Our rental customers set stone, glass and timber on sites that a truck crane can't reach.
We want a tracked mini crane for them: diesel, radio controlled, worked by one person.

1. We need 60 machines a year.
2. It lifts 990 kg at 3.5 m and 450 kg at 6.1 m from its centre of rotation. It also travels with the load. There is no room beside it for support legs.
3. It works on ground that slopes up to 13° lengthwise or sideways. It climbs 13° with the full load, and drives at 2 km/h or more on the level.
4. The hook rises to at least 5.5 m above the ground, at 12 m/min or faster.
5. From one position it serves the front and both sides, at least 200° in all.
6. Unloaded, it passes a gate 1.5 m wide and 2.4 m high. Stowed, it is at most 4.8 m long.
7. Ready for work it weighs at most 4,300 kg. For transport it can be split into loads of at most 3,200 kg each. It is loaded with slings, or by a forklift with 125 x 50 mm tines.
8. It crosses lawns and finished floors without marks. Mean ground pressure with the full load is at most 50 kPa.
9. A stop on the machine and one on the radio each halt every movement and the engine. With the engine dead, one person can still set the load down.
10. Openings near moving parts follow ISO 13857. The machine stands outdoors all year.
11. The maker is a steel fabricator. At this volume there will be no dies, moulds or casting patterns.

---

**What the load asks for**

The hook block adds 22 kg, so the rope carries 1,012 kg, or 9.9 kN. At 3.5 m that is 34.7 kN m about the slew axis. The boom adds about 5 kN m and a counterweight takes off 9.5, so about 30 kN m reach the slew drive and everything below it. The proof test at 125 % brings about 39.

**Decisions**

1. **Level the crane, not the chassis.** Legs are ruled out. Tilting the undercarriage on a 13° side slope would mean lifting one track by 2,200 x tan 13° = 508 mm. Instead, a column with two crossed hinges keeps the turret upright. Each hinge has one cylinder, whose 150 mm stroke covers ±15°.

2. **Tracks that widen.** Tracks fixed inside the gate would stand 625 mm from the middle. The load then tips with 1,012 x 2.875 = 2,910 kg m, and the machine resists with only about 2,800. With the tracks 1,100 mm out, it is 2,430 against about 4,600. On a 13° side slope the roll hinge moves 970 x sin 13° = 218 mm downhill, and the ratio falls to about 1.5. That is an estimate, to be tested.

3. **Four round beams, side by side.** Each beam is over 1,000 mm long and crosses the chassis when drawn in, so left and right beams are staggered. With machine and load on one track, 47.5 kN x 0.68 m = 32 kN m bend its two beams. If one takes 26 of that, a 115 mm tube with a 25 mm wall sees 26 / 134 cm³ = 194 MPa. A 10 mm wall would see 326 MPa, too near S355's yield. One beam per track is welded in. The other floats 3 mm fore and aft, so the two weldments needn't match closely. Each beam slides through a phenolic bush that is screwed to its sleeve, and a phenolic cup on its inner end slides in the sleeve, which is honed to 125.2 mm after welding.

4. **Rubber tracks.** Two belts 250 mm wide, bearing over 2,120 mm, give 47.5 kN / 1.06 m² = 45 kPa. Wheels of that width couldn't offer such an area. The compound is non-marking.

5. **A counterweight that comes off.** Three flame-cut slabs hold 0.132 m³ of steel, about 1,040 kg. Their arm slides into two forks and is held by two pins with tapered noses a side. A proximity switch tells the controller that it is there.

6. **A three-part box boom.** Each section is two folded 5 mm S355 channels, welded along the neutral axis, where bending stress is least. With 990 kg at 3.5 m and the boom fully out, the middle section (119 x 175 mm) carries about 21 kN m / 133 cm³ = 158 MPa. One cylinder with chains would need chain anchors and adjustment. Two rod-fed cylinders fit one above the other inside the tip section, and need no hose along the boom.

7. **Hoses through the middle.** As 200° is enough, the slew stops at ±110°, with lugs at 115°. Hoses and cables twist in the neck's 100 mm bore, and no rotary union is needed. The neck is turned from one forged ring, so its 170 mm waist has no weld: 38.7 kN m / 425 cm³ = 91 MPa at proof load.

8. **Stops and a dead engine.** Two relays in series feed every valve bank and the engine's fuel and start relays. Either stop opens both, with the key at "radio" or at "ground". A key that bridged the radio's stop at "ground" would leave only the machine's own, so this one just tells the controller to obey the panel's toggles. The price is that the ground panel needs the transmitter switched on; with a dead radio the engine stays off, and only the hand pump sets the load down. A 25 cm³ hand pump in the left pod works the crane valves. Lowering the hook 1 m takes 2.07 drum turns x 5 x 80 cm³ = 828 cm³, or 33 strokes.

**Each axis at 200 bar: needed against available**

- Pitch: 30 kN m; 245 kN on the least arm of 209 mm gives 51 pushing and 43 pulling.
- Roll: 30 kN m; the least arm of 199 mm gives 49 pushing and 41 pulling.
- Slew: about 4 kN m, an estimate; the drive is rated at 8. Its race is specified for 55 kN m of tilt.
- Luff: about 41 kN m at 55° with the boom fully out; 190 kN x 266 mm = 50.5.
- Telescopes: about 21 kN at the steepest luff, as the hoist rope pulls the boom in as well, and before pad friction; 39 each.
- Winch: 9.9 kN x 87.5 mm on the third rope layer = 0.87 kN m; 1.0.
- Widening: about 19 kN to drag a track sideways at a friction of 1; 37.
- Tracks: 47.5 kN x sin 13° plus a tenth for rolling = 15.4 kN; 2 x 1,600 N m / 0.15 m = 21.3.

**Bought units**

- Three-cylinder 12.7 kW diesel, tandem pump and cooling pack. Two flows of 15 l/min at 200 bar take about 11.5 kW.
- Cylinders with load-holding valves, track drives, rollers, belts, winch and valve banks.
- The slew drive, made to order.
- 7 mm rope of 48 kN, 4.8 times its load, on sheaves of 144 mm pitch diameter.
- Controller, radio, sensors, lamps, latches and hinges.

**Making**

- Plate of 3 to 25 mm: laser, press brake and welding. This needs no special dies, so shapes are flat or have plain bends.
- Pivot bosses are bored in line after welding, which removes the weld's distortion.
- Hoods, doors and pod shells: 2 mm DC01, folded and powder coated, with open corners welded.
- Main pins: 42CrMo4, turned, induction hardened and ground.
- Wear pads: acetal, with steel shims on the guide pads to take up the welded sections' tolerance.

**Hoses and cables**

- Chassis lines run low between the webs and sides. Track motor hoses are nearly taut with the tracks out, and fold into trays with the tracks in.
- Lines to the column's valves hang in a loop that pays out as the column leans.
- The boom's length cable runs straight between the two telescope cylinders and also serves the hook limit switch.

**Assembly**

1. Weld the chassis; hone and plug the sleeves.
2. Fit the widening cylinders, then slide in the complete track units and pin them.
3. Fit engine, cooling pack, tanks, battery, valves and ground panel.
4. Pin on the column and the head with their cylinders; bolt on the slew drive.
5. Fit hoods and engine doors.
6. Bolt on turret and winch.
7. Nest the boom on a bench, then pin it to the turret and its cylinder.
8. Add pods, counterweight, rope and hook. Fill, bleed and test at 125 %.

For service, the engine doors fold down, hatches reach the track tensioners' grease valves, and the rear sheave comes out once its own pin and one keeper pin are drawn. The front one can then follow, once its own pin is out.

**Check against the brief**

- 990 kg at 3.5 m, 450 kg at 6.1 m: the drives and sections worked out above bear the first load statically. The second brings 4.63 kN x 6.1 m = 28.2 kN m against 34.7, but the boom's own moment at that reach is still to be added. That and the welds' fatigue must be worked out before release. Stability is to be tested. The full chart needs the tracks out, 2 x (1,100 + 125) = 2,450 mm wide; with them in, the controller limits slew. As there is no room for legs, the buyer is still to be asked whether the sites have that width.
- Slopes: levelling range met, ±15°. Stability on 13° to be tested.
- Climbing 13° loaded: the drive force is met by calculation; grip and stability are to be tested. Speed: met, 2.5 km/h.
- Hook height: met, about 6.5 m. Hoisting: met, 14.6 m/min on the first rope layer.
- Slew: met, 220°.
- Stowed size: met, 1,350 mm wide, 2,140 mm high over the signal tower and 4,315 mm long.
- Mass: met, 3,850 kg; without the counterweight and its arm about 2,750 kg.
- Tines: met, the pockets are 164 x 64 mm inside. Four eyes are there for slings; their strength at 3,850 kg is yet to be calculated.
- Ground pressure: met as a mean, 45 kPa. Under a load to one side, that track presses harder.
- Marks: the belts are non-marking; lawns and floors are to be tested.
- Stops: provided, and both act with the key in either position; to be tested.
- Hand lowering: provided; to be tested.
- ISO 13857: the fan guard has 8 mm slots 27 mm from the blades. The whole machine is to be checked.
- Outdoors all year: to be tested.
- No dies, moulds or patterns of our own: met; the neck's forged ring is bought. 60 a year: not shown; the hours per machine must be set against the shop's capacity.

**Weak spots**

- The slew drive's tilting rating is worked out, not taken from a catalogue. The first one must be proved on test.
- The roll cylinder puts 30.2 / 0.199 = 152 kN on two ears of the head. At proof load it is 38.7 / 0.199 = 194 kN. Their R40 roots are the places to strain-gauge; this stays open until the stress there has been worked out for that load.
- The hook limit weight hangs on a cord, round the rope, and costs some lifting height.

design.py (build123d, millimetres) builds the pieces and their assembly, and ends with product, the parts list, where each made piece names the folder of its shop programs. Part 1 of 6:

FILE: design.py
"""Tracked mini crane with a self-levelling column: 990 kg, diesel, radio controlled."""

import math
from functools import cache

from build123d import *


PITCH, ROLL, SLEW, LUFF = -11, -8, -47, 29
MID_OUT, TIP_OUT, ROPE_OUT = 1500, 0, 1135
LEVEL_RANGE, SLEW_RANGE, LUFF_LOW, LUFF_HIGH, BOOM_STROKE = 15, 110, -4, 78, 1500

# ---- Fits and fastenings
CLEAR = {3: 3.4, 5: 5.5, 6: 6.6, 8: 9, 10: 11, 12: 13.5, 16: 17.5, 20: 22}
COARSE = {3: 0.5, 5: 0.8, 6: 1, 8: 1.25, 10: 1.5, 12: 1.75, 16: 2, 20: 2.5, 22: 1.5, 24: 3}
PILOT, PILOT_CLEAR, CABLE_HOLE = 3.8, 5.3, 14  # for 4.8 tapping screws; behind a lamp
PIN_PLAY, SEAT_PLAY = 0.05, 0.3  # off a pin; round a tube or boss that is welded into a cut hole
KEY_HEAD, KEY_FLAT = 56, 22  # a cylinder pin's head, and its flat from the axis
HAND_HEAD = 35  # the least head of a pin that is drawn by hand
LINCH_D, LINCH_L, LINCH_HEAD, LINCH_FLAT, LINCH_TALL, LINCH_RING, LINCH_WIRE, LINCH_END = 8, 42, 12.5, 4.5, 10, 48, 3.4, 3  # DIN 11023
LINCH_HOLE, LINCH_GAP, LINCH_OPEN = LINCH_D + 0.5, LINCH_FLAT + 0.3, 150  # its hole, how far that lies behind the face, and how far its ring opens
CIRCLIPS = {25: (1.2, 23.9, 1.3), 40: (1.75, 37.5, 1.85), 50: (2, 47, 2.15), 60: (2, 57, 2.15)}  # DIN 471: ring, groove, slot
SKIN, SKIN_R, SEAM = 2, 3, 0.08  # sheet of hoods and covers, its bend radius, half the gap of a welded seam

# ---- Track units; y is measured outward from the middle of the track
TRACK_Y, TRACK_W, WIDEN = 1100, 250, 550
SPROCKET_X, WHEELBASE, WHEEL_Z = -895, 2120, 175
IDLER_X = SPROCKET_X + WHEELBASE
BELT_R, TREAD, LINKS, CORD_R, LUG_H = 138, 17, 72, 150, 22
TEETH, SPROCKET_T, SPROCKET_ROOT, SPROCKET_TIP = 13, 20, BELT_R - 0.05, 156
HUB_D, HUB_PCD, MOTOR_D, MOTOR_PCD = 160, 186, 140, 176
FRAME_IN, FRAME_T, FRAME_LOW, FRAME_TOP, FRAME_ROOF = 75, 10, 62, 288, 6
FRAME_OUT, DOUBLER_T = FRAME_IN + FRAME_T, 20
FRAME_REAR, FRAME_FRONT, SKIRT_T, SKIRT_TOP, SKIRT_DIP = -730, 1295, 6, 148, 122
FACING_T, FACING_TOP, FACING_HOLE, ROLLER_WASHER = 3, 248, 132, 3
ROLLER_X, ROLLER_R = (-555, -240, 45, 320, 635, 955), 58
ROLLER_Z = WHEEL_Z - BELT_R + ROLLER_R
YOKE_Y, YOKE_T, YOKE_H, YOKE_BACK, BULKHEAD_X = 44, 15, 60, 1065, 800
RAIL_T, RAIL_X, YOKE_PAD_X, AXLE_PLAY = 15, (1025, 1275), (1120, 1200), 0.4
BEAM_X = {-1: (-335, 450), 1: (-170, 720)}  # right, left
BEAM_Z, BEAM_D, BEAM_WALL, BEAM_L = 212, 115, 25, 1045  # the wall bears 26 kN m with the load over one track
BEAM_END = FRAME_OUT + 8
FIXED_X, FLOATING_X = {s: BEAM_X[s][s < 0] for s in BEAM_X}, {s: BEAM_X[s][s > 0] for s in BEAM_X}  # the beam nearer the widening cylinder is welded in, and the other floats
BEAM_FLOAT, FLAT_PLAY, END_PLAY, SLIDER = 3, 0.5, 0.5, (130, 128, 12)  # the slider's width, height and thickness
FLOAT_END, TONGUE_D, TONGUE_FLATS, TONGUE_T = FRAME_IN - END_PLAY, 110, 90, FRAME_T + 2 * END_PLAY
RETAINER_D, RETAINER_T, RETAINER_SPIGOT, RETAINER_SCREWS, RETAINER_TAP = 124, 12, 15, [(-45, 0), (45, 0)], 24
RETAINER_SEAT = BEAM_D - 2 * BEAM_WALL + 0.8  # the floating beam's mouth is honed true for the spigot
HATCH_X, HATCH_Z, HATCH_SCREW, HATCH_T = {-1: 687, 1: 562}, 208, (55, 22), 3
TAB_Y, TAB_T = 20, 10  # the grease valve behind each hatch
WIDEN_X, WIDEN_BASE, WIDEN_EYE, WIDEN_GAP, WIDEN_PIN = {-1: 300, 1: 130}, 345, 125, 80, 25
LUG_WEB_Z = (160, 276)  # between the rollers and the roof
WIDEN_CLOSED = WIDEN_BASE + TRACK_Y - WIDEN - WIDEN_EYE

# ---- Chassis
SLEEVE_D, SLEEVE_WALL, SLEEVE_Y, RING_T, RING_D, RING_PCD = 140, 7.5, 450, 12, 180, 160
SIDE_Y, SIDE_T, WEB_Y, WEB_T = 290, 15, 102, 20
DECK_Z, DECK_T, CHASSIS_REAR, CHASSIS_FRONT = 370, 10, -860, 1290
UNDER_DECK = DECK_Z - DECK_T
DECK_Y, MUDGUARD_Z, MUDGUARD_T = 407, 400, 5  # the decks end short of the drawn-in tracks, and the mudguards lie 45 mm over the tread
NIPPLE_Y, PLUG_DEPTH, PLUG_FLANGE, PLUG_SQUEEZE = 345, 18, 4, 0.4
HULL_LINE, HULL_T = [(-800, 280), (-440, 126, 12), (830, 126, 12), (1230, 280)], 6
TIE_Y, TIE_T = 388, 15
POCKET_X, POCKET_W, POCKET_H, POCKET_WALL, POCKET_Y = (-290, 595), 180, 80, 8, 587
LIFT_Y, LIFT_T, GUSSET_X, GUSSET_T, GUSSET_L, GUSSET_H = 557, 20, 45, 10, 32, 58
ARCH_X, ARCH_Y, ARCH_T = (POCKET_X[0] + POCKET_W / 2, POCKET_X[1] - POCKET_W / 2), (445, 550), 4
ARCH_LINE, ARCH_R = [(ARCH_X[0], 536), (60, 590), (ARCH_X[1] - 2, 456)], 1000
HOOD_Z, HOOD_SCREW_Z = DECK_Z + 2, 420
BRACKET_H = HOOD_SCREW_Z - MUDGUARD_Z
REAR_PORT, FRONT_PORT, HOSE_GATE, TRAY_X, TRAY_Y = (-447, -385, 135, 287), (700, 815, 158, 287), (-745, 312), (-770, -440), 435

# ---- Levelling column
PITCH_Z, ROLL_Z, LEVEL_PIN, RAM_PIN = 370, 970, 60, 40
COLUMN_X, COLUMN_Y, COLUMN_T, COLUMN_TOP = 125, 98, 20, 790
TUBE_D, TUBE_HALF, BOSS_L, BUSH_FLANGE = 90, 99, 48, 2.5
RAM_CLOSED, RAM_STROKE, RAM_TUBE = 385, 150, 152
PITCH_BASE, PITCH_EYE = (635, 535), (190, 620)  # x, z
EAR_X = (260, 750)
ROLL_BASE, ROLL_EYE = (-225, 905), (-205, 450)  # y, z
ROLL_EAR_FILLET, RELIEF_TOP, RELIEF_PLAY = 40, 990, 5  # the roots of the head's two ears for the roll cylinder, and the reliefs in the cover that clear them
LUG_IN, LUG_T = 72, 20
HEAD_Z, HEAD_T, HEAD_CHEEK, NECK_D = 1050, 35, 20, 170
NECK_FOOT, NECK_FILLET, CAP_TAP = 280, 12, 16
COVER_X, COVER_Y, COVER_LOW, CAP_SCREW, HEAD_SCREWS = 190, 178, 925, (50, 120), [(-24, 985), (24, 985), (0, 1030)]

# ---- Slew drive and turret
SLEW_LOW, SLEW_TOP, SLEW_D, WHEEL_PCD, HOUSING_PCD, WORM_Y, WORM_Z = 1135, 1262, 284, 190, 252, 150, 1200
HOUSING_BOLTS = [(s * HOUSING_PCD / 2 * math.cos(math.radians(a)), HOUSING_PCD / 2 * math.sin(math.radians(a))) for s in (-1, 1) for a in (-28.5, -9.5, 9.5, 28.5)]  # between the cheeks, clear of their welds
DOWELS, DOWEL_D, DOWEL_L, SPIGOT_D, SPIGOT_H, KEY_HOLE = [(0, s * HOUSING_PCD / 2) for s in (-1, 1)], 12, 30, 120, 4, 20
DOWEL_HOLE, DOWEL_FLOAT = DOWEL_D + 0.05, 0.5  # the slew housing takes one dowel in a hole, and the other in a slot with this much room each way
RACE_D, RACE_Z, RACE_HALF, GEAR_R, GEAR_W, WHEEL_TOP = 240, (1150, 1172), 10, 126, 30, SLEW_LOW + 86
SLEW_STOP, DOG_HALF, FLANGE_R, FLANGE_H = SLEW_RANGE + 5, 20, 112, 24
BASE_T, CHEEK_Y, CHEEK_T = 24, 90, 15
TURRET_Z, CHEEK_OUT = SLEW_TOP + BASE_T, CHEEK_Y + CHEEK_T
PIVOT, BOOM_PIN, PIVOT_D, PIVOT_BOSS = (-45, 1670), 50, 80, 30
LUFF_BASE, LUFF_CLOSED, LUFF_STROKE = (105, 1350), 678, 440
HOSE_PORT = (-80, 10, 1395, 1525, 35)  # x, x, z, z, radius
RIGGER_X, RIGGER_Z, RIGGER_Y, RIGGER_T, RIGGER_R = (-105, 55), (1345, 1560), 318, 8, 18
ARM_Y, ARM_W, ARM_Z, ARM_H, FORK_T, FORK_GAP, FORK_REAR = 268, 70, 1438, 120, 12, 76, -318
HORN_L, HORN_H = 20, 8  # a fork plate reaches this far round the outrigger, and stands this far over its flanges
ARM_PINS, ARM_PIN, ARM_HOLE = ((-255, 1455), (-165, 1420)), 30, 30.5
REST_D, REST_PLAY = 20, 0.2  # three bars in each fork: the arm lies on the first, bears up under the second and stops at the third, with its holes in line
FORK_RESTS = [(-290, ARM_Z - (ARM_H + REST_D) / 2 - REST_PLAY), (-145, ARM_Z + (ARM_H + REST_D) / 2 + REST_PLAY), (RIGGER_X[0] - REST_D / 2 - 1, ARM_Z - 30)]
WEIGHT_X, WEIGHT_TAIL, WEIGHT_LOW, SLAB_T, SLAB_BOLTS, WEIGHT_SKIN = -715, -1110, 1312, 150, 95, 3
WEIGHT_PLAN = [(WEIGHT_X, 395, 12), (-1060, 395, 12), (WEIGHT_TAIL, 195, 1400)]  # corners of the left half, with their inside radii
WEIGHT_BOLTS = [(y, WEIGHT_LOW + SLAB_BOLTS + k * SLAB_T) for y in (-110, 110) for k in range(2)]
WEIGHT_EYE, EYE_DEPTH, WEIGHT_DEPTH = (-891, WEIGHT_LOW + 3 * SLAB_T), 50, 45
SHELF_Z, SHELF_T, SHELF_X, SHELF_Y = 1640, 8, (-415, -170), 235
DRUM, DRUM_D, ROPE_D = (-295, 1785), 140, 7
WINCH_BOLTS = [(DRUM[0] + x, y) for x in (-90, 90) for y in (-135, 135)]
COVER_SCREWS = [(-370, 1608), (-215, 1608)]
GUARD_SCREWS = [(-390, 1812), (-160, 1852)]
POD_BOLTS = [(90, 1450), (60, 1560), (130, 1420)]
POD_PORT, POD_WALL = (330, 1480), 6
POD_IN = CHEEK_OUT + POD_WALL
WEIGHT_SWITCH, SWITCH_TAIL = (-ARM_Y, ARM_Z + ARM_H / 2 - 3), 30.5  # y, z: it faces the end of the right arm tube

# ---- Boom; x runs along it from the pivot
BOOM_Z, PAD_T, SHIM_T, PAD_SCREWS, PAD_Z, PUCK_Z = 72, 10, 2, 30, 42, 105
PAD_ROWS, PAD_ENDS, PAD_PEGS, PEG_D, INSERT_D = 22, (-105, 55), [(-75, 0), (0, 0)], 25, 7  # the pads that bear the load
SECTIONS = {  # width, depth, wall, bend radius, rear end, mouth
    "base": (150, 206, 5, 10, 70, 2710), "mid": (119, 175, 5, 8, 240, 2835), "tip": (88, 144, 5, 8, 330, 2860)}
KINK_X, FOOT_T, COLLAR_T, COLLAR_L = 233, 12, 5, 110
FOOT_Y, LUFF_EYE = SECTIONS["base"][0] / 2 + FOOT_T, (824, -105)
TELE_Z, TELE_EYE_X, TELE_GLAND_X, TELE_PIN = {"mid": 39, "tip": 105}, {"mid": 150, "tip": 275}, {"mid": 245, "tip": 335}, 25
TRUNNION_X, TRUNNION_D, TRUNNION_L, SHOE_T, SHOE_PLAY, SHOE_WASHER, PUCK_BACK = 33, 32, 11, 12, 0.3, 2.5, 130
REEL, REEL_D, REEL_W, REEL_LANE, REEL_CABLE = (165, 118), 110, 66, (-30, BOOM_Z), 4  # its cable runs at this y and z, between the two cylinders
REEL_SCREWS, LID_T = [(135, 95), (172, 116), (197, 122)], 5
POINTER, POINTER_L, POINTER_HOLE, SCALE_T = (685, 135), 88, 6.1, 2
TICKS, TICK_R, TICK_L, TICK_W, TICK_DEPTH = range(0, 91, 10), POINTER_L + 8, 16, 0.2, 0.3
STOW_X, STOW_T, STOW_BOLTS = 2320, 12, [(x, y) for x in (-105, -35, 35, 105) for y in (-32, 32)]
GUIDE_X, GUIDE_Z, GUIDE_D, GUIDE_T = 1480, (198, 247), 40, 6
SHEAVES, DEAD_END, SHEAVE_R, SHEAVE_PIN = ((2959, 112), (3095, -36)), (2965, -38), 72, 25
SHEAVE_BORE, SHEAVE_WEB, BEARING_W, GROOVE_R, GROOVE_ANGLE = 62, 3, 17, 3.75, 22.5  # for two 6305
SHEAVE_SIDE = SHEAVE_WEB + BEARING_W
NOSE_Y, NOSE_T, NOSE_BACK, ROPE_SLOT = 46, 8, SECTIONS["tip"][5] + 10, 44
ROPE_FALL, ROPE_MOST = 65, 22000  # from the sheave to the slot in the nose's floor, and from there to the weight with three turns left on the drum
KEEPER_D, KEEPER_GAP, KEEPER_PIN, KEEPER_BARS = 10, 2, (0, 20), [(0, 90), (1, 43), (1, -10)]  # rope keepers: which sheave, and the angle round it
SWITCH_Z, SWITCH_SCREW, SWITCH_PIVOT, SWITCH_L = -70, 20, (2940, -100), 85
TRIP_DROP, TRIP_D, TRIP_H, CAP_T = 380, 50, 100, 10  # the limit switch's weight hangs on the rope this far under the slot
ROPE_LEAST = TRIP_DROP + TRIP_H + CAP_T
BOB_D, BOB_H, BOB_PINS, BOB_FLAT, BOB_SPOT, HOOK_PIN, HOOK_PIN_FLOAT = 140, 200, (-85, -160), 4, 44, 20, 0.7
THIMBLE_D, THIMBLE_W, THIMBLE_L, FERRULE_D, FERRULE_Z = 40, 15, 66, 14, (56, 88)  # DIN 3091 size 8 and EN 13411-3 size 7; z from the pin
SHACKLE_ROOM, THIMBLE_ROOM = (84, -125), (60, -25)  # diameter and roof of the two bores in the weight

# ---- Hoods
FRONT_Y, LOW_Y, FRONT_TOP, LOW_TOP, EAVE_Z, RIDGE_Y = 545, 425, 1030, 749, 955, 475
NOSE_X, BROW_Z, CHIN, LIP = 1365, 962, (1318, 485), (1350, 442)
DOOR_X, DOOR_LOW, SPINE_Y = (775, 1140), 545, 135
HINGE_X, LATCH_X, EXHAUST = (845, 1075), (830, 1090), (847, 892)
LEAF_HOLES, KNUCKLE, LAMP_HOLES = [(-20, 19), (20, 19)], 5.6, [(-47, 0), (47, 0)]
LATCH_HOLES, KEEPER_HOLES, LATCH_PIVOT = [(-54, 0), (-42, 0)], [(25, 0), (41, 0)], (-22, 10)
DOOR_OPEN, POD_DOOR_OPEN, LATCH_OPEN = 122, 188, 178  # until an engine door lies on its track, and a pod door or a lever on screw heads
CAM_DEPTH, CAM_T, CAM_REACH = 20, 4, 48
GRILLE_Z, GRILLE_SCREWS = 690, [(s * u, v) for s in (-1, 1) for u, v in ((160, 167), (268, -10), (240, -174))] + [(0, -174)]
GRILLE_EYE, EYE_D, WELL_DEPTH, WELL_LINE = (-70, 0), 128, 30, ((305, 495), (275, 878))  # the well's left edge: y and z at its foot and its top
FUSE_BOX, FUSE_SCREWS = (378, 618), [(u, v) for u in (-80, 80) for v in (-60, 0, 60)]
SERVICE_PORT, SERVICE_D, SERVICE_PCD = (790, 470), 84, 68
SPARE_SCREWS = [(645, -70), (645, -140)]  # x, y on the front hood's slope; they shut the holes for an option's bracket
FRONT_WINDOW, REAR_WINDOW = (-110, 137, HOOD_Z, 695, 20), (-60, 160, DECK_Z + POCKET_H + 3, 680, 25)  # y, y, z, z, radius: where cylinder and hoses pass to the column
TANK_WINDOW, SIDE_COVER, SIDE_SCREWS = (330, 472, 560, 700, 15), (-348, 605), [(0, -68), (0, 68)]
REAR_Y, REAR_TOP, PANEL_Y = 515, 822, -470
PANEL = {"stop": (-655, 600), "isolator": (-545, 595), "lamp": (-462, 600), "start": (-432, 630), "key": (-545, 478), "display": (-455, 510)}
AERIAL = (-672, 558)
TOGGLES = [(-712, 600), (-712, 540), (-712, 480), (-635, 525), (-590, 530), (-545, 530), (-625, 475)]
PANEL_BOLTS = [(-720, PANEL_Y + 30), (-450, PANEL_Y + 30)]
WORK_LIGHTS, LIGHT_LEAD, LIGHT_FEET = {"front": 1275, "rear": -850}, {"front": 12, "rear": 130}, [(0, -40), (0, 40)]

# ---- Under the hoods
CRANK, MOUNT_H = (1040, 575), 50
ENGINE_FEET = [(CRANK[0] + x, y) for x in (-190, 190) for y in (-165, 125)]
CORE_X, CORE_Y, CORE_Z, COWL_Y, FAN, COWL_D = (850, 1230), (305, 400), (545, 905), 245, (CRANK[0], CRANK[1] + 150), 330
FAN_GUARD_Y, FAN_GUARD_LAP, FAN_HUB_D, FINGER_SLOT, SLOT_PITCH = 218, 25, 70, 8, 11
FAN_GUARD_SCREWS = [(COWL_Y + 15, FAN[1] + z) for z in (-130, 130)]
DUCT_X, DUCT_TOP, DUCT_FOOT = (815, CORE_X[1]), CORE_Z[1] + 5, 34
RADIATOR_BOLTS, DUCT_BOLTS = [(CRANK[0] + x, CORE_Y[0] - 28) for x in (-90, 140)], [(DUCT_X[0] - 20, 450), (DUCT_X[1] + 20, 450)]
PUMP_Y, PUMP_BOLTS = -290, [(CRANK[0] - 53, CRANK[1]), (CRANK[0] + 53, CRANK[1])]
TANKS = {"oil": (-668, 234, 376, 340, 325), "fuel": (368, 272, 200, 270, 330)}  # middle x, y, length, width, height
TANK_T, TANK_FOOT, FUEL_FILLER, POST_T, STUB_BORE = 3, 32, (800, 330, 815), 8, 26
FUEL_RETURN, FUEL_INLET = (170, 660), (375, 655)  # y, z in the front wall
FUEL_OUTLET, OIL_OUTLET, OIL_DRAIN, OIL_FLOOR, SUCTION_Z = (430, 272), (-750, 185), (-810, 350), DECK_Z + 10, 321  # x, y in the lid or floor
OIL_TAP = (100, 480)  # y, z in the front wall, for the hand pump
FILTER, FILTER_BOLTS, FILTER_PAD = (-625, 190), (0, 100), 10
BATTERY, BATTERY_SIZE, LID_KNOBS = (378, -260), (175, 240, 190), (170, 276)
POSTS = {"plus": (-55, -95), "minus": (-55, 95)}
VALVE_BANK, CONTROLLER, RECEIVER, RELAY_BOX, TILT_SENSOR = (-560, -40), (-792, -90), (-792, -310), (-590, -305), (-430, -345)
ENGINE_RELAYS, HAND_PUMP, PUMP_PIVOT, PUMP_STROKE = (1190, -335), (545, 1440), (15, 68), 35
BOARD_SIZE, BOARD_T, BOARD_HOLES, BOARD_Z, ENTRY_Z, ENTRIES = (100, 70), 1.6, [(x, y) for x in (-45, 45) for y in (-30, 30)], 10, 17, {-1: (-28, 28), 1: (-36, -12, 12, 36)}
POD_UNIT, VALVE_PITCH = (400, 1600), 38
SOCKETS = {"controller": [(u, 32 * k - 80) for u in (-43, 42) for k in range(6)] + [(0, -32), (0, 64)], "receiver": [(0, -30), (0, 30), (25, 0)], "tilt": [(0, 0)],
           "engine": [(-36, -22), (-36, 22), (5, 22), (36, -10)], "pod": [(u, v) for v in (-30, 30) for u in (-50, 0, 50)] + [(-80, 0)]}
FOOTPRINT = {"valve": (300, 110), "controller": (0, 230), "receiver": (0, 150), "relay": (164, 0), "tilt": (0, 76), "pod": (220, 0), "engine": (134, 0), "pump": (70, 70)}  # bolt spacing in x and y


# ==== Features that the pieces are built from. Points are (y, z) along "x", (x, z) along "y" and (x, y) along "z".

UP, DOWN, AHEAD, BACK, LEFT, RIGHT = (0, 0, 1), (0, 0, -1), (1, 0, 0), (-1, 0, 0), (0, 1, 0), (0, -1, 0)
AXES = {"x": Vector(AHEAD), "y": Vector(LEFT), "z": Vector(UP)}
CUT, KEEP = Mode.SUBTRACT, Mode.INTERSECT


def spot(axis, at, u, v):
    return Vector({"x": (at, u, v), "y": (u, at, v), "z": (u, v, at)}[axis])


def across(axis, at):
    return Plane(spot(axis, at, 0, 0), LEFT if axis == "x" else AHEAD, RIGHT if axis == "y" else AXES[axis])


def ring_of(pcd, count, centre=(0, 0), start=0):
    turns = [math.radians(start + 360 * k / count) for k in range(count)]
    return [(centre[0] + pcd / 2 * math.cos(a), centre[1] + pcd / 2 * math.sin(a)) for a in turns]


def grid(centre, pitch):
    """The two or four holes of a bolt pattern."""
    return sorted({(centre[0] + a * pitch[0] / 2, centre[1] + b * pitch[1] / 2) for a in (-1, 1) for b in (-1, 1)})


def box(u0, u1, v0, v1, r=0):
    return [(u0, v0, r), (u1, v0, r), (u1, v1, r), (u0, v1, r)]


def both_sides(half):
    """An outline that is symmetric in u, from one half."""
    return list(half) + [(-p[0], *p[1:]) for p in reversed(half) if p[0]]


def outline(points):
    """A flat face through (u, v) corners; a third number rounds the corner."""
    corners = []
    for k, p in enumerate(points):
        here, r = Vector(*p[:2]), p[2] if len(p) > 2 else 0
        a, b = ((Vector(*q[:2]) - here).normalized() for q in (points[k - 1], points[(k + 1) % len(points)]))
        half = math.radians(a.get_angle(b)) / 2
        run = r / math.tan(half)
        corners.append((here + a * run, here + (a + b).normalized() * (r / math.sin(half) - r), here + b * run) if r else (here,))
    edges = [Edge.make_three_point_arc(*c) for c in corners if len(c) == 3]
    edges += [Edge.make_line(c[-1], d[0]) for c, d in zip(corners, corners[1:] + corners[:1]) if (c[-1] - d[0]).length > 1e-6]
    return Face(Wire(edges))


def pad(axis, a, b, points, mode=Mode.ADD):
    """An outline, extruded along the axis from a to b."""
    with BuildSketch(across(axis, a)) as sketch:
        add(outline(points))
    extrude(sketch.sketch, amount=abs(b - a), dir=AXES[axis] * (b - a), mode=mode)


def rod(axis, a, b, d, *centres, mode=Mode.ADD):
    """Circles, extruded along the axis from a to b."""
    with BuildSketch(across(axis, a)) as sketch:
        with Locations(*(centres or [(0, 0)])):
            Circle(d / 2)
    extrude(sketch.sketch, amount=abs(b - a), dir=AXES[axis] * (b - a), mode=mode)


def bore(axis, a, b, d, *centres):
    rod(axis, a, b, d, *centres, mode=CUT)


def drill(axis, d, *centres):
    bore(axis, -4000, 4000, d, *centres)


def block(x0, x1, y0, y1, z0, z1, r=0, mode=Mode.ADD):
    pad("z", z0, z1, box(min(x0, x1), max(x0, x1), min(y0, y1), max(y0, y1), r), mode)


def turned(profile, mode=Mode.ADD):
    """A profile of (radius, z) corners, revolved about z."""
    with BuildSketch(Plane.XZ) as sketch:
        add(outline(profile))
    revolve(sketch.sketch, Axis.Z, mode=mode)


def sleeve(outer, inner, z0, z1, lead=1):
    """The profile of a tube with a lead-in at each edge."""
    a, b = inner / 2, outer / 2
    return [(a + lead, z0), (b - lead, z0), (b, z0 + lead), (b, z1 - lead), (b - lead, z1), (a + lead, z1), (a, z1 - lead), (a, z0 + lead)]


def folded(axis, a, b, path, t, r):
    """A strip from a to b that is folded along the path; its thickness lies to the left, and a corner's third number is its own radius."""
    points, insides = [Vector(*p[:2]) for p in path], [p[2] if len(p) > 2 else r for p in path]
    lefts = [Vector(UP).cross(q - p).normalized() for p, q in zip(points, points[1:])]
    near, far = [], []
    for k, (p, r) in enumerate(zip(points, insides)):
        n, m = lefts[max(k - 1, 0)], lefts[min(k, len(lefts) - 1)]
        q, turn = p + (n + m) * (t / (1 + n.dot(m))), n.cross(m).Z
        radii = (0, 0) if abs(turn) < 1e-9 else (r + t, r) if turn > 0 else (r, r + t)
        near.append((p.X, p.Y, radii[0]))
        far.append((q.X, q.Y, radii[1]))
    pad(axis, a, b, near + far[::-1])


def tube(axis, a, b, centre, w, h, wall):
    """A rectangular hollow section."""
    u, v = centre
    pad(axis, a, b, box(u - w / 2, u + w / 2, v - h / 2, v + h / 2, 2 * wall))
    pad(axis, a, b, box(u - w / 2 + wall, u + w / 2 - wall, v - h / 2 + wall, v + h / 2 - wall, wall), CUT)


def facing(axis, at, sign, *centres):
    """Places on a face, with z out of it."""
    return [Location(Plane(spot(axis, at, *c), LEFT if axis == "x" else AHEAD, AXES[axis] * sign)) for c in centres]


def around(place, points, lift=0):
    return [place * Pos(u, v, lift) for u, v in points]


def pierce(d, places, depth=6):
    """Holes through a sheet, square to it."""
    with Locations(*places):
        Cylinder(d / 2, 2 * depth, mode=CUT)


def other_hand(shape):
    with BuildPart() as part:
        add(shape)
        mirror(about=Plane.XZ, mode=Mode.REPLACE)
    return part.part


class Shell:
    """A faceted cover. Each facet is named and given edge-on: (axis it is parallel to, two points). Names that begin with "end" only trim."""

    def __init__(self, inside, bounds=None, **lines):
        self.planes, self.bounds = {}, bounds or {}
        for name, (axis, p, q) in lines.items():
            origin = spot(axis, 0, *p)
            normal = AXES[axis].cross(spot(axis, 0, *q) - origin).normalized()
            self.planes[name] = origin, normal * math.copysign(1, normal.dot(origin - Vector(inside)))

    def place(self, name, axis, u, v, turn=0):
        """The place on a facet that is seen at (u, v) along the axis; its x is level, or forward on a level facet."""
        origin, normal = self.planes[name]
        start = spot(axis, 0, u, v)
        point = start + AXES[axis] * ((origin - start).dot(normal) / AXES[axis].dot(normal))
        level = Vector(UP).cross(normal) if abs(normal.Z) < 0.999 else Vector(AHEAD)
        return Location(Plane(point, level, normal)) * Rot(0, 0, turn)

    def rim(self, name, folds, gap):
        """The facet's flat corners, set back from its folds and seams."""
        origin, normal = self.planes[name]
        plane = Plane(origin, z_dir=normal)
        points, edges = [plane.from_local_coords((u, v)) for u, v, _ in box(-9000, 9000, -9000, 9000)], {}
        for bound in self.bounds[name].split() if name in self.bounds else [n for n in self.planes if n != name]:
            other, hollow = bound.lstrip("~"), bound[0] == "~"
            at, out = self.planes[other]
            angle = math.radians(normal.get_angle(out))
            back = math.tan(min(angle, 3) / 2) * (SKIN_R + SKIN * (not hollow)) if other in folds else 0 if other.startswith("end") else gap + math.tan(min(angle, 2) / 2) * SKIN * (not hollow)
            edges[other] = beyond = lambda p, at=at, out=out * (-1 if hollow else 1), by=back * math.sin(angle): (p - at).dot(out) + by
            kept = []
            for p, q in zip(points, points[1:] + points[:1]):
                a, b = beyond(p), beyond(q)
                kept += [p] * (a <= 0) + ([p + (q - p) * (a / (a - b))] if a * b < 0 else [])
            points = [p for k, p in enumerate(kept) if (p - kept[k - 1]).length > 1e-6]
        return points, {other: [p for p in points if abs(edges[other](p)) < 1e-6] for other in folds}

    def fold(self, chains, gap=SEAM):
        """One sheet: "a-b-c b-d" folds b from a, c from b and d from b."""
        pairs = [pair for chain in chains.split() for pair in zip(chain.split("-"), chain.split("-")[1:])]
        names = dict.fromkeys(n for chain in chains.split() for n in chain.split("-"))
        rims = {n: self.rim(n, [b if a == n else a for a, b in pairs if n in (a, b)], gap) for n in names}
        solids = [Solid.extrude(Face(Wire.make_polygon(rims[n][0])), self.planes[n][1] * -SKIN) for n in names]
        for a, b in pairs:
            na, nb = self.planes[a][1], self.planes[b][1]
            along, hollow = na.cross(nb).normalized(), f"~{b}" in self.bounds.get(a, "").split()
            spans = [sorted(p.dot(along) for p in rims[m][1][n]) for m, n in ((a, b), (b, a))]
            start, stop = max(s[0] for s in spans), min(s[-1] for s in spans)
            point = rims[a][1][b][0]
            centre = point + along * (start - point.dot(along)) + na * (SKIN_R if hollow else -SKIN_R - SKIN)
            rays = [n * (-1 if hollow else 1) for n in (na, (na + nb).normalized(), nb)]
            inner, outer = ([centre + ray * r for ray in rays] for r in (SKIN_R, SKIN_R + SKIN))
            arc = Wire([Edge.make_three_point_arc(*inner), Edge.make_line(inner[2], outer[2]), Edge.make_three_point_arc(*outer[::-1]), Edge.make_line(outer[0], inner[0])])
            solids.append(Solid.extrude(Face(arc), along * (stop - start)))
        add(solids[0].fuse(*solids[1:], tol=1e-4).clean())

    def window(self, name, axis, *outlines):
        """Cuts outlines, as seen along the axis, square through a facet."""
        plane, cutters = Plane(self.place(name, axis, 0, 0)), []
        for points in outlines:
            flat = [plane.to_local_coords(self.place(name, axis, *p[:2]).position) for p in points]
            face = outline([(q.X, q.Y, *p[2:]) for p, q in zip(points, flat)])
            cutters.append(Solid.extrude(plane.offset(0.5) * face, plane.z_dir * -(SKIN + 1)))
        add(cutters, mode=CUT)


def upright(axis, at):
    """A facet square to an axis."""
    return {"x": ("y", (at, 0), (at, 1)), "y": ("x", (at, 0), (at, 1)), "z": ("y", (0, at), (1, at))}[axis]


def paired(**lines):
    """Facets of the left side, and their right-hand twins, whose names end in _r."""
    flip = {"x": lambda p: (-p[0], p[1]), "z": lambda p: (p[0], -p[1])}
    return lines | {name + "_r": (axis, flip[axis](p), flip[axis](q)) for name, (axis, p, q) in lines.items()}


def mirrored(place):
    """The same place on the other side of the machine."""
    plane, flip = Plane(place), lambda v: Vector(v.X, -v.Y, v.Z)
    return Location(Plane(flip(plane.origin), flip(plane.x_dir), flip(plane.z_dir)))


def twins(places):
    return [*places, *map(mirrored, places)]


# ==== Pins, and the bearings that they run in


def pin_profile(d, grip, head=8):
    """A headed pin with a DIN 471 groove; the head bears on z = 0."""
    _, groove, slot = CIRCLIPS[d]
    r, top, neck = (d - PIN_PLAY) / 2, KEY_HEAD / 2 if d == RAM_PIN else d / 2 + 5, -grip - 0.5
    tip = neck - slot - (3 if d < 40 else 5)
    return [(0, tip), (r - 1, tip), (r, tip + 1), (r, neck - slot), (groove / 2, neck - slot), (groove / 2, neck), (r, neck), (r, 0), (top, 0), (top, head - 1), (top - 1, head), (0, head)]


def drift_profile(d, grip, head):
    """A headed pin that is pushed in by hand; its tapered nose draws the holes into line."""
    r, top, tip = (d - PIN_PLAY) / 2, max(d + 10, HAND_HEAD) / 2, -grip - LINCH_GAP - 16
    return [(0, tip), (r - 3, tip), (r, tip + 10), (r, 0), (top, 0), (top, head - 1), (top - 1, head), (0, head)]


SITE_PINS = ("Arm pin", "Hook pin")  # they are taken out on site, and have linch pins
PINS = {  # diameter, grip, head
    "Levelling pin": (LEVEL_PIN, 2 * (WEB_Y + BOSS_L), 8), "Boom pivot pin": (BOOM_PIN, 2 * (CHEEK_Y + PIVOT_BOSS), 8),
    "Pitch base pin": (RAM_PIN, 2 * (WEB_Y + WEB_T), 8), "Roll base pin": (RAM_PIN, 2 * COLUMN_Y, 8), "Rod eye pin": (RAM_PIN, 2 * (LUG_IN + LUG_T), 8),
    "Luff base pin": (RAM_PIN, 2 * CHEEK_OUT, 8), "Luff rod pin": (RAM_PIN, 2 * FOOT_Y, 8),
    "Widening pin": (WIDEN_PIN, WIDEN_GAP + 24, 5), "Arm pin": (ARM_PIN, FORK_GAP + 2 * FORK_T, 8),
    "Sheave pin": (SHEAVE_PIN, 2 * (NOSE_Y + 2 * NOSE_T), 12), "Dead end pin": (SHEAVE_PIN, 2 * (NOSE_Y + NOSE_T), 12),
    "Foot pin": (TELE_PIN, 2 * FOOT_Y, 5), "Telescope pin": (TELE_PIN, SECTIONS["mid"][0], 5), "Hook pin": (HOOK_PIN, BOB_D - 2 * BOB_FLAT + HOOK_PIN_FLOAT, 5)}


def revolved(profile):
    with BuildPart() as part:
        turned(profile)
    return part.part


def pin(name):
    d, grip, head = PINS[name]
    with BuildPart() as part:
        turned((drift_profile if name in SITE_PINS else pin_profile)(d, grip, head))
        if name in SITE_PINS:
            drill("x", LINCH_HOLE, (0, -grip - LINCH_GAP))
        if d == RAM_PIN:
            block(KEY_FLAT, KEY_HEAD, -KEY_HEAD, KEY_HEAD, 0, head, mode=CUT)
    return part.part


def make_pin_stop():
    """Welded beside the flat on a cylinder pin's head, so that the pin stands still and the cylinder's greased bush turns on it"""
    with BuildPart() as part:
        block(KEY_FLAT + SEAT_PLAY, KEY_FLAT + SEAT_PLAY + 12, -20, 20, 0, 8)
    return part.part


def make_linch_pin():
    """Its flattened head rests on the shaft at z = 0; the shaft runs along y."""
    r, top = LINCH_D / 2, LINCH_HEAD / 2
    with BuildPart() as part:
        turned([(0, -LINCH_L), (r / 2, -LINCH_L), (r, 5 - LINCH_L), (r, 0), (top, 0), (top, LINCH_TALL, 3), (0, LINCH_TALL)])
        block(-top, top, -LINCH_FLAT, LINCH_FLAT, -LINCH_L, LINCH_TALL, mode=KEEP)
        drill("x", LINCH_END + 0.05, (0, LINCH_TALL / 2))
    return part.part


def make_linch_ring():
    """Swung down round the shaft's end, it rests on the pin's side. Its ends are sprung into the head's hole; only their first length is drawn"""
    r, side = (LINCH_RING - LINCH_WIRE) / 2, LINCH_HEAD / 2 + 0.02
    down = math.sqrt(r * r - side * side)
    lean = math.degrees(math.asin((LINCH_D + LINCH_WIRE + 0.1) / 2 / (down + r)))
    with BuildPart() as part:
        with Locations(Pos(0, 0, LINCH_TALL / 2) * Rot(90 + lean, 0, 0) * Pos(0, -down, 0)):
            Torus(r, LINCH_WIRE / 2)
        block(-side, side, -side, side, 0, LINCH_TALL, mode=CUT)
        for s in (-1, 1):
            rod("x", s * (side - 0.6), s * (side + 0.5), LINCH_END, (0, LINCH_TALL / 2))
    return part.part


def circlip(d):
    ring, groove, _ = CIRCLIPS[d]
    with BuildPart() as part:
        rod("z", 0, ring, groove + 0.18 * d, (0, 0.02 * d))
        block(-0.19 * d, 0.19 * d, -groove / 2 - 0.15 * d, -0.3 * d, 0, ring)
        drill("z", groove)
        block(-0.06 * d, 0.06 * d, -d, 0, 0, ring, mode=CUT)
        drill("z", 2, *[(s * 0.125 * d, -groove / 2 - 0.07 * d) for s in (-1, 1)])
    return part.part


def flanged_bush(d):
    """ISO 3547, 0.08 tight in its seat; the flange bears on z = 0."""
    r, back = d / 2, (d + 5.08) / 2
    return revolved([(r, -40), (r + 2, -40), (back, -39), (back, 0), (r + 10, 0), (r + 10, BUSH_FLANGE), (r, BUSH_FLANGE)])


RINGS = {  # outside, bore, ends, lead-in
    "Levelling boss": (TUBE_D, LEVEL_PIN, 0, BOSS_L, 1), "Levelling tube": (TUBE_D, LEVEL_PIN + 5, -TUBE_HALF, TUBE_HALF, 1),
    "Pivot boss": (PIVOT_D, BOOM_PIN, 0, PIVOT_BOSS, 1), "Pivot tube": (PIVOT_D, BOOM_PIN + 5, -FOOT_Y, FOOT_Y, 1),
    "Trunnion": (TRUNNION_D - PIN_PLAY, CLEAR[10], -TRUNNION_L, 0, 0.5), "Sheave spacer": (32, SHEAVE_PIN + 0.2, 0, NOSE_Y - SHEAVE_SIDE - 0.3, 0.5),
    "Thimble spacer": (32, HOOK_PIN + 0.4, 0, 18, 0.5)}


def make_levelling_boss():
    return revolved(sleeve(*RINGS["Levelling boss"]))


def make_levelling_tube():
    return revolved(sleeve(*RINGS["Levelling tube"]))


def make_pivot_boss():
    return revolved(sleeve(*RINGS["Pivot boss"]))


def make_pivot_tube():
    return revolved(sleeve(*RINGS["Pivot tube"]))


def make_sheave_spacer():
    return revolved(sleeve(*RINGS["Sheave spacer"]))


def make_thimble_spacer():
    """Two keep the rope's thimble in the middle of the hook weight"""
    return revolved(sleeve(*RINGS["Thimble spacer"]))


def make_trunnion():
    """Passes a telescope cylinder's thrust into the section's wall; its screw only keeps it in"""
    outer, hole, low, top, lead = RINGS["Trunnion"]
    r = outer / 2
    return revolved([(hole / 2, low), (r - lead, low), (r, low + lead), (r, top - lead), (r - lead, top), (hole / 2, top)])


# ==== Hydraulic cylinders, as sold: the base pin lies along y at the origin, the rod points along x and is drawn in

RAMS = {  # bore, rod, closed length, stroke, pin, width at the base, width at the rod
    "Widening": (63, 40, WIDEN_CLOSED, WIDEN, WIDEN_PIN, WIDEN_GAP - 2, WIDEN_GAP - 2), "Levelling": (125, 50, RAM_CLOSED, RAM_STROKE, RAM_PIN, RAM_TUBE, 2 * LUG_IN - 2),
    "Luffing": (110, 60, LUFF_CLOSED, LUFF_STROKE, RAM_PIN, 2 * CHEEK_Y - 4, SECTIONS["base"][0] - 4)}
PISTON, BARREL_L, LUFF_PORTS = 45, BOOM_STROKE + 135, (20, -84)  # x and z of the luffing cylinder's ports, which lie close to its base pin
NIPPLES = {"Widening": (), "Levelling": (-1, 1), "Luffing": (1,)}  # the sides of an eye that its bronze bush is greased from


def nipples(kind, x, eye):
    for s in NIPPLES[kind]:
        rod("z", s * (eye / 2 - 2), s * (eye / 2 + 9), 6.5, (x, 0))


def ram_barrel(kind):
    inner, shaft, closed, stroke, eye, wide, _ = RAMS[kind]
    outer, floor = inner + (10 if inner < 80 else 15), eye + 18
    with BuildPart() as part:
        rod("y", -wide / 2, wide / 2, eye + 30)
        block(0, eye, -min(wide, inner - 30) / 2, min(wide, inner - 30) / 2, -eye / 2 - 5, eye / 2 + 5)
        rod("x", eye - 5, closed - eye - 15, outer)
        if kind == "Levelling":  # the load-holding valve, with both ports
            block(floor + 10, floor + 110, inner / 2, outer / 2 + 28, -22, 22, 4)
        elif kind == "Luffing":
            block(0, floor + 110, -22, 22, -inner / 2, LUFF_PORTS[1], 4)
        else:
            block(floor + 10, floor + 110, -22, 22, inner / 2, outer / 2 + 32, 4)
        nipples(kind, 0, eye + 30)
        bore("x", floor, floor + PISTON + stroke, inner)
        bore("x", floor, closed, shaft + 0.1)
        drill("y", eye + 0.1)
    return part.part


def ram_rod(kind):
    inner, shaft, closed, _, eye, _, wide = RAMS[kind]
    floor = eye + 18
    with BuildPart() as part:
        rod("x", floor, floor + PISTON, inner - 0.1)
        rod("x", floor, closed - eye / 2 - 4, shaft)
        rod("y", -wide / 2, wide / 2, eye + (25 if eye < 40 else 34), (closed, 0))
        nipples(kind, closed, eye + 34)
        drill("y", eye + 0.1, (closed, 0))
    return part.part


def inside(section):
    w, _, wall = SECTIONS[section][:3]
    return w / 2 - wall


def tele_barrel(section):
    """The gland block stands at x = 0, and hangs on a trunnion in each of the section's walls; a shoe is bolted to the far end."""
    half = inside(section) - 0.2
    with BuildPart() as part:
        block(0, 2 * TRUNNION_X, -half, half, -24, 24)
        rod("x", 0, BARREL_L, 60)
        bore("x", 70, 70 + BOOM_STROKE + PISTON, 50)
        bore("x", 0, 70, 40.1)
        bore("x", BARREL_L - 14, BARREL_L, 10)
        for s in (-1, 1):
            seat = SECTIONS[section][0] / 2 - TRUNNION_L
            bore("y", s * half, s * seat, TRUNNION_D, (TRUNNION_X, 0))
            bore("y", s * seat, s * (seat - 11), 10, (TRUNNION_X, 0))
    return part.part


def tele_rod(section, outer):
    eye, half, far = TELE_EYE_X[section] - TELE_GLAND_X[section], inside(outer) - 1, 70 + BOOM_STROKE + PISTON
    with BuildPart() as part:
        rod("x", far - PISTON, far, 49.9)
        rod("x", eye + 5, far, 40)
        bore("x", 0, far - PISTON, 26)  # the oil is fed through the rod
        rod("y", -half, half, 46, (eye, 0))
        drill("y", TELE_PIN + 0.1, (eye, 0))
    return part.part


# ==== Track units


def track_place(s):
    """The place on the belt, s along its cords: x along it, z outward, the origin at wheel height."""
    bend = math.pi * CORD_R
    s %= 2 * (WHEELBASE + bend)
    half = s >= WHEELBASE + bend
    s -= half * (WHEELBASE + bend)
    place = Pos(min(s, WHEELBASE) - WHEELBASE / 2, 0, 0) * Rot(0, math.degrees(max(s - WHEELBASE, 0) / CORD_R), 0)
    return Pos(SPROCKET_X + WHEELBASE / 2, 0, WHEEL_Z) * Rot(0, 180 * half, 0) * place


def make_rubber_track():
    pitch, half, root = 2 * (WHEELBASE + math.pi * CORD_R) / LINKS, TRACK_W / 2, WHEEL_Z - TREAD
    section = outline([(-half, BELT_R), (half, BELT_R), (half, root + 3), (half - 14, WHEEL_Z), (9, WHEEL_Z), (5, root + 6), (-5, root + 6), (-9, WHEEL_Z), (14 - half, WHEEL_Z), (-half, root + 3)])
    with BuildPart() as lug:
        pad("x", -15, 15, [(17, BELT_R + 4), (17, BELT_R - LUG_H + 6), (22, BELT_R - LUG_H), (33, BELT_R - LUG_H), (41, BELT_R + 4)])
    with BuildPart() as groove:
        pad("z", root, WHEEL_Z + 5, [(-12, 0), (12, 0), (12, 45), (20, 60), (20, half + 1), (-8, half + 1), (-8, 62), (-12, 50)])
    with BuildPart() as socket:
        block(-17, 17, -13, 13, BELT_R - 5, root + 2)  # a sprocket tooth drives on the steel insert between two of these
    with BuildPart() as part:
        for s in (0, WHEELBASE + math.pi * CORD_R):
            add(track_place(s) * Solid.extrude(Plane.YZ * section, (WHEELBASE, 0, 0)))
            add(track_place(s + WHEELBASE) * Solid.revolve(Plane.YZ * section, 180, Axis.Y))
        links = [track_place(-k * pitch) for k in range(LINKS)]
        between = [track_place(-(k + 0.5) * pitch) for k in range(LINKS)]
        add([p * groove.part for p in links] + [p * Rot(0, 0, 180) * groove.part for p in between] + [p * socket.part for p in links], mode=CUT)
        add([p * Rot(0, 0, a) * lug.part for p in between for a in (0, 180)])
    return part.part


def make_sprocket():
    with BuildPart() as part:
        with BuildSketch(Plane.XY.offset(-SPROCKET_T / 2)) as wheel:
            Circle(SPROCKET_ROOT)
            with PolarLocations(0, TEETH):
                add(outline(both_sides([(15, SPROCKET_ROOT - 5), (7, SPROCKET_TIP, 4)])))
        extrude(wheel.sketch, amount=SPROCKET_T)
        drill("z", HUB_D + 0.4)
        drill("z", CLEAR[12], *ring_of(HUB_PCD, 8))
    return part.part


def make_track_motor():
    with BuildPart() as part:
        turned([(0, -190), (55, -190), (MOTOR_D / 2, -175), (MOTOR_D / 2, -FRAME_IN), (102, -FRAME_IN), (102, -50), (50, -50), (50, 40), (0, 40)])
        bore("z", -FRAME_IN, -53, 12, *ring_of(MOTOR_PCD, 6))
    return part.part


def make_track_hub():
    face = -SPROCKET_T / 2
    with BuildPart() as part:
        turned([(50.05, -49.5), (85, -49.5), (85, -34), (106, -34), (106, face), (HUB_D / 2, face), (HUB_D / 2, 84), (74, 90), (62, 90), (60, 95), (0, 95), (0, 40.5), (50.05, 40.5)])
        bore("z", -34, face, 12, *ring_of(HUB_PCD, 8))
        rod("z", 95, 99, 20, (0, 36), (0, -36))  # oil plugs
    return part.part


def axle(gap, d):
    """It is shorter than the welded and coated gap that it goes into, and has a lead-in; its bolts draw the plates up to it."""
    half = gap / 2 - AXLE_PLAY
    end = [(d / 2 + 4, 12), (d / 2, 12), (d / 2, half - 1.5), (d / 2 - 1.5, half), (0, half)]
    with BuildPart() as part:
        turned([(r, -z) for r, z in reversed(end)] + end)
        for s in (-1, 1):
            bore("z", s * half, s * (half - 32), 16)
    return part.part


def wheel(half_profile, d):
    """A wheel on an axle with a middle collar; the half profile runs from the bore outward and back to the middle."""
    half = [(d / 2 + 4.2, 12.2), (d / 2 + 0.04, 12.2), (d / 2 + 0.04, half_profile[0][1]), *half_profile]
    return revolved(half + [(p[0], -p[1], *p[2:]) for p in reversed(half)])


def make_roller_axle():
    return axle(2 * FRAME_IN, 30)

def make_roller():
    return wheel([(ROLLER_R, FRAME_IN - 3, 3), (ROLLER_R, 45, 3), (30, 42, 5)], 30)


def make_idler_axle():
    return axle(2 * YOKE_Y, 35)


def make_idler():
    return wheel([(42, YOKE_Y - 2, 3), (46, 8, 6), (BELT_R - 26, 8, 4), (BELT_R - 22, 15), (BELT_R, 15, 3)], 35)


def make_tensioner():
    """Along z from the bulkhead: grease port, ram, recoil spring and the seat that the yoke is bolted to."""
    long = YOKE_BACK - YOKE_T - BULKHEAD_X
    with BuildPart() as part:
        turned([(0, -25), (5, -25), (5, -17), (12, -17), (12, 0), (30, 0), (30, 85), (40, 85), (40, 100), (15, 100), (15, long - 35), (40, long - 35), (40, long), (0, long)])
        for k in range(5):
            turned([(14, 104 + 21.5 * k), (39, 104 + 21.5 * k, 7), (39, 119 + 21.5 * k, 7), (14, 119 + 21.5 * k)])
        bore("z", long - 30, long, 16)
    return part.part


def hatch_screws(x):
    return [(x + k * HATCH_SCREW[0], HATCH_Z + k * HATCH_SCREW[1]) for k in (-1, 1)]


def hatch_window(s):
    pad("y", -100, 100, box(HATCH_X[s] - 43, HATCH_X[s] + 43, HATCH_Z - 25, HATCH_Z + 25, 12), CUT)


def frame_holes(s):
    drill("y", BEAM_D + SEAT_PLAY, (FIXED_X[s], BEAM_Z))
    drill("y", CLEAR[16], *[(x, ROLLER_Z) for x in ROLLER_X])


def frame_outer(s):
    with BuildPart() as part:
        pad("y", s * FRAME_IN, s * FRAME_OUT, [(FRAME_REAR, FRAME_LOW, 10), (FRAME_FRONT, FRAME_LOW, 70), (FRAME_FRONT, FRAME_TOP, 70), (FRAME_REAR, FRAME_TOP, 10)])
        frame_holes(s)
        with BuildSketch(across("y", -100)) as slot:
            with Locations((FLOATING_X[s], BEAM_Z)):
                SlotCenterToCenter(2 * BEAM_FLOAT, TONGUE_D + FLAT_PLAY)
                Rectangle(2 * TONGUE_D, TONGUE_FLATS + FLAT_PLAY, mode=KEEP)
        extrude(slot.sketch, amount=200, dir=LEFT, mode=CUT)
        hatch_window(s)
        drill("y", 8, *hatch_screws(HATCH_X[s]))
    return part.part


FRAME_TAIL = SPROCKET_X - 113


def motor_holes():
    drill("y", MOTOR_D + 0.4, (SPROCKET_X, WHEEL_Z))
    drill("y", CLEAR[12], *ring_of(MOTOR_PCD, 6, (SPROCKET_X, WHEEL_Z)))


def frame_inner(s):
    x, wide, high = FLOATING_X[s], SLIDER[0] / 2 + BEAM_FLOAT, (SLIDER[1] + FLAT_PLAY) / 2
    with BuildPart() as part:
        pad("y", -s * FRAME_IN, -s * FRAME_OUT, [(FRAME_TAIL, FRAME_LOW, 110), (FRAME_FRONT, FRAME_LOW, 70), (FRAME_FRONT, FRAME_TOP, 70), (FRAME_TAIL, FRAME_TOP, 110)])
        frame_holes(s)
        pad("y", -100, 100, box(x - wide, x + wide, BEAM_Z - high, BEAM_Z + high, 12), CUT)
        motor_holes()
    return part.part


def make_motor_doubler():
    """Carries the overhung track drive into the frame, past the rear bulkhead"""
    tail, low, top, front = FRAME_TAIL + 5, FRAME_LOW + 5, FRAME_TOP - 5, FRAME_REAR + 110
    with BuildPart() as part:
        pad("y", 0, DOUBLER_T, [(tail, low, 105), (front, low, 30), (front, top, 30), (tail, top, 105)])
        motor_holes()
    return part.part


def skirt_edge(s):
    """The skirt's upper edge from rear to front; it dips under each beam."""
    top = SKIRT_TOP - 6
    dips = [(x + u, z, 6) for x in BEAM_X[s] for u, z in ((-97, top), (-75, SKIRT_DIP), (75, SKIRT_DIP), (97, top))]
    return [(FRAME_REAR + 12, top, 3), *dips, (975, top, 20), (1030, FRAME_LOW + 6, 3)]


def frame_skirt(s):
    with BuildPart() as part:
        pad("y", s * FRAME_OUT, s * (FRAME_OUT + SKIRT_T), [(FRAME_REAR + 12, FRAME_LOW + 6, 6), *skirt_edge(s)[::-1]])
        drill("y", CLEAR[16], *[(x, ROLLER_Z) for x in ROLLER_X])
    return part.part


def frame_facing(s):
    """Stands on the skirt, and rises round each beam."""
    front = FRAME_FRONT - 6
    ears = [(x + u, z, r) for x in BEAM_X[s][::-1] for u, z, r in ((78, FACING_TOP, 10), (42, FRAME_TOP - 2, 30), (-42, FRAME_TOP - 2, 30), (-78, FACING_TOP, 10))]
    with BuildPart() as part:
        pad("y", s * FRAME_OUT, s * (FRAME_OUT + FACING_T), [*skirt_edge(s), (front, FRAME_LOW + 6, 64), (front, FACING_TOP, 50), *ears, (FRAME_REAR + 12, FACING_TOP, 6)])
        drill("y", FACING_HOLE, *[(x, BEAM_Z) for x in BEAM_X[s]])
        hatch_window(s)
        drill("y", CLEAR[8], *hatch_screws(HATCH_X[s]))
    return part.part


def make_right_outer_plate():
    return frame_outer(-1)


def make_left_outer_plate():
    return frame_outer(1)


def make_right_inner_plate():
    return frame_inner(-1)


def make_left_inner_plate():
    return frame_inner(1)


def make_right_frame_skirt():
    return frame_skirt(-1)


def make_left_frame_skirt():
    return frame_skirt(1)


def make_right_frame_facing():
    return frame_facing(-1)


def make_left_frame_facing():
    return frame_facing(1)


def make_frame_roof():
    with BuildPart() as part:
        block(FRAME_REAR + 15, YOKE_BACK, -FRAME_IN, FRAME_IN, FRAME_TOP - FRAME_ROOF, FRAME_TOP)
    return part.part


def make_slide_strip():
    """The upper run of the track slides on it, between its guide lugs"""
    with BuildPart() as part:
        pad("y", -10, 10, [(-560, FRAME_TOP), (960, FRAME_TOP), (900, WHEEL_Z + BELT_R - 1, 40), (-500, WHEEL_Z + BELT_R - 1, 40)])
    return part.part


def make_bulkhead():
    with BuildPart() as part:
        pad("x", BULKHEAD_X - YOKE_T, BULKHEAD_X, box(-FRAME_IN, FRAME_IN, 110, FRAME_TOP - FRAME_ROOF))
        drill("x", 24.5, (0, WHEEL_Z))
    return part.part


def make_lug_web():
    """Stands behind a widening lug, and passes the cylinder's force to both plates of the frame"""
    with BuildPart() as part:
        pad("x", -6, 6, box(-FRAME_IN, FRAME_IN, *LUG_WEB_Z))
    return part.part


def make_guide_rail():
    with BuildPart() as part:
        block(*RAIL_X, 0, FRAME_IN - YOKE_Y, 0, RAIL_T)
    return part.part


def make_yoke_arm():
    low, high = WHEEL_Z - YOKE_H / 2, WHEEL_Z + YOKE_H / 2
    with BuildPart() as part:
        pad("y", 0, YOKE_T, [(YOKE_BACK, low), (IDLER_X + 35, low, 15), (IDLER_X + 35, high, 15), (YOKE_BACK, high)])
        drill("y", CLEAR[16], (IDLER_X, WHEEL_Z))
    return part.part


def make_yoke_pad():
    """Slides on the frame's plate beside the idler, and takes its side load"""
    with BuildPart() as part:
        pad("y", 0, YOKE_T, box(*YOKE_PAD_X, WHEEL_Z - YOKE_H / 2 + 8, WHEEL_Z + YOKE_H / 2 - 8, 8))
    return part.part


def make_yoke_back():
    with BuildPart() as part:
        pad("x", YOKE_BACK - YOKE_T, YOKE_BACK, box(-FRAME_IN + 0.5, FRAME_IN - 0.5, WHEEL_Z - YOKE_H / 2, WHEEL_Z + YOKE_H / 2))
        drill("x", CLEAR[16], (0, WHEEL_Z))
    return part.part


def make_hatch():
    with BuildPart() as part:
        pad("y", 0, HATCH_T, box(-68, 68, HATCH_Z - 35, HATCH_Z + 35, 12))
        drill("y", CLEAR[8], *hatch_screws(0))
    return part.part


def make_valve_tab():
    with BuildPart() as part:
        pad("y", 0, TAB_T, both_sides([(15, HATCH_Z - 16, 8), (30, FRAME_TOP - FRAME_ROOF)]))
        drill("y", 10, (0, HATCH_Z))
    return part.part


def make_grease_valve():
    """Grease pumped in here tightens the track, and let out here slackens it."""
    with BuildPart() as part:
        turned([(0, -TAB_T - 8), (3.5, -TAB_T - 8), (3.5, -TAB_T), (5, -TAB_T), (5, 0), (4, 14), (2.2, 18), (3.25, 21), (2, 24), (0, 24)])
        hexagon(17, 0, 10)
    return part.part


def pipe(d, wall, z0, z1):
    with BuildPart() as part:
        rod("z", z0, z1, d)
        drill("z", d - 2 * wall)
    return part.part


def make_beam():
    """Ground tube. It is welded into the track's frame, and alone places the track fore and aft."""
    return pipe(BEAM_D, BEAM_WALL, BEAM_END - BEAM_L, BEAM_END)


def make_floating_beam():
    """It carries the frame on a slider in the inner plate and a tongue in the outer one, and finds its own sleeve: 3 mm fore or aft, and 3 mm in 1,000 out of level"""
    with BuildPart() as part:
        add(pipe(BEAM_D, BEAM_WALL, BEAM_END - BEAM_L, FLOAT_END))
        bore("z", FLOAT_END - RETAINER_SPIGOT - 5, FLOAT_END, RETAINER_SEAT)
        bore("z", FLOAT_END - RETAINER_TAP, FLOAT_END, 10, *RETAINER_SCREWS)
    return part.part


def make_beam_slider():
    """Welded on the floating beam, on the side that lies inside the frame"""
    wide, high, thick = SLIDER
    with BuildPart() as part:
        block(-wide / 2, wide / 2, -high / 2, high / 2, 0, thick, 14)
        drill("z", BEAM_D + SEAT_PLAY)
    return part.part


SPIGOT_R, RETAINER_TOP = RETAINER_SEAT / 2 - 0.1, TONGUE_T + RETAINER_T
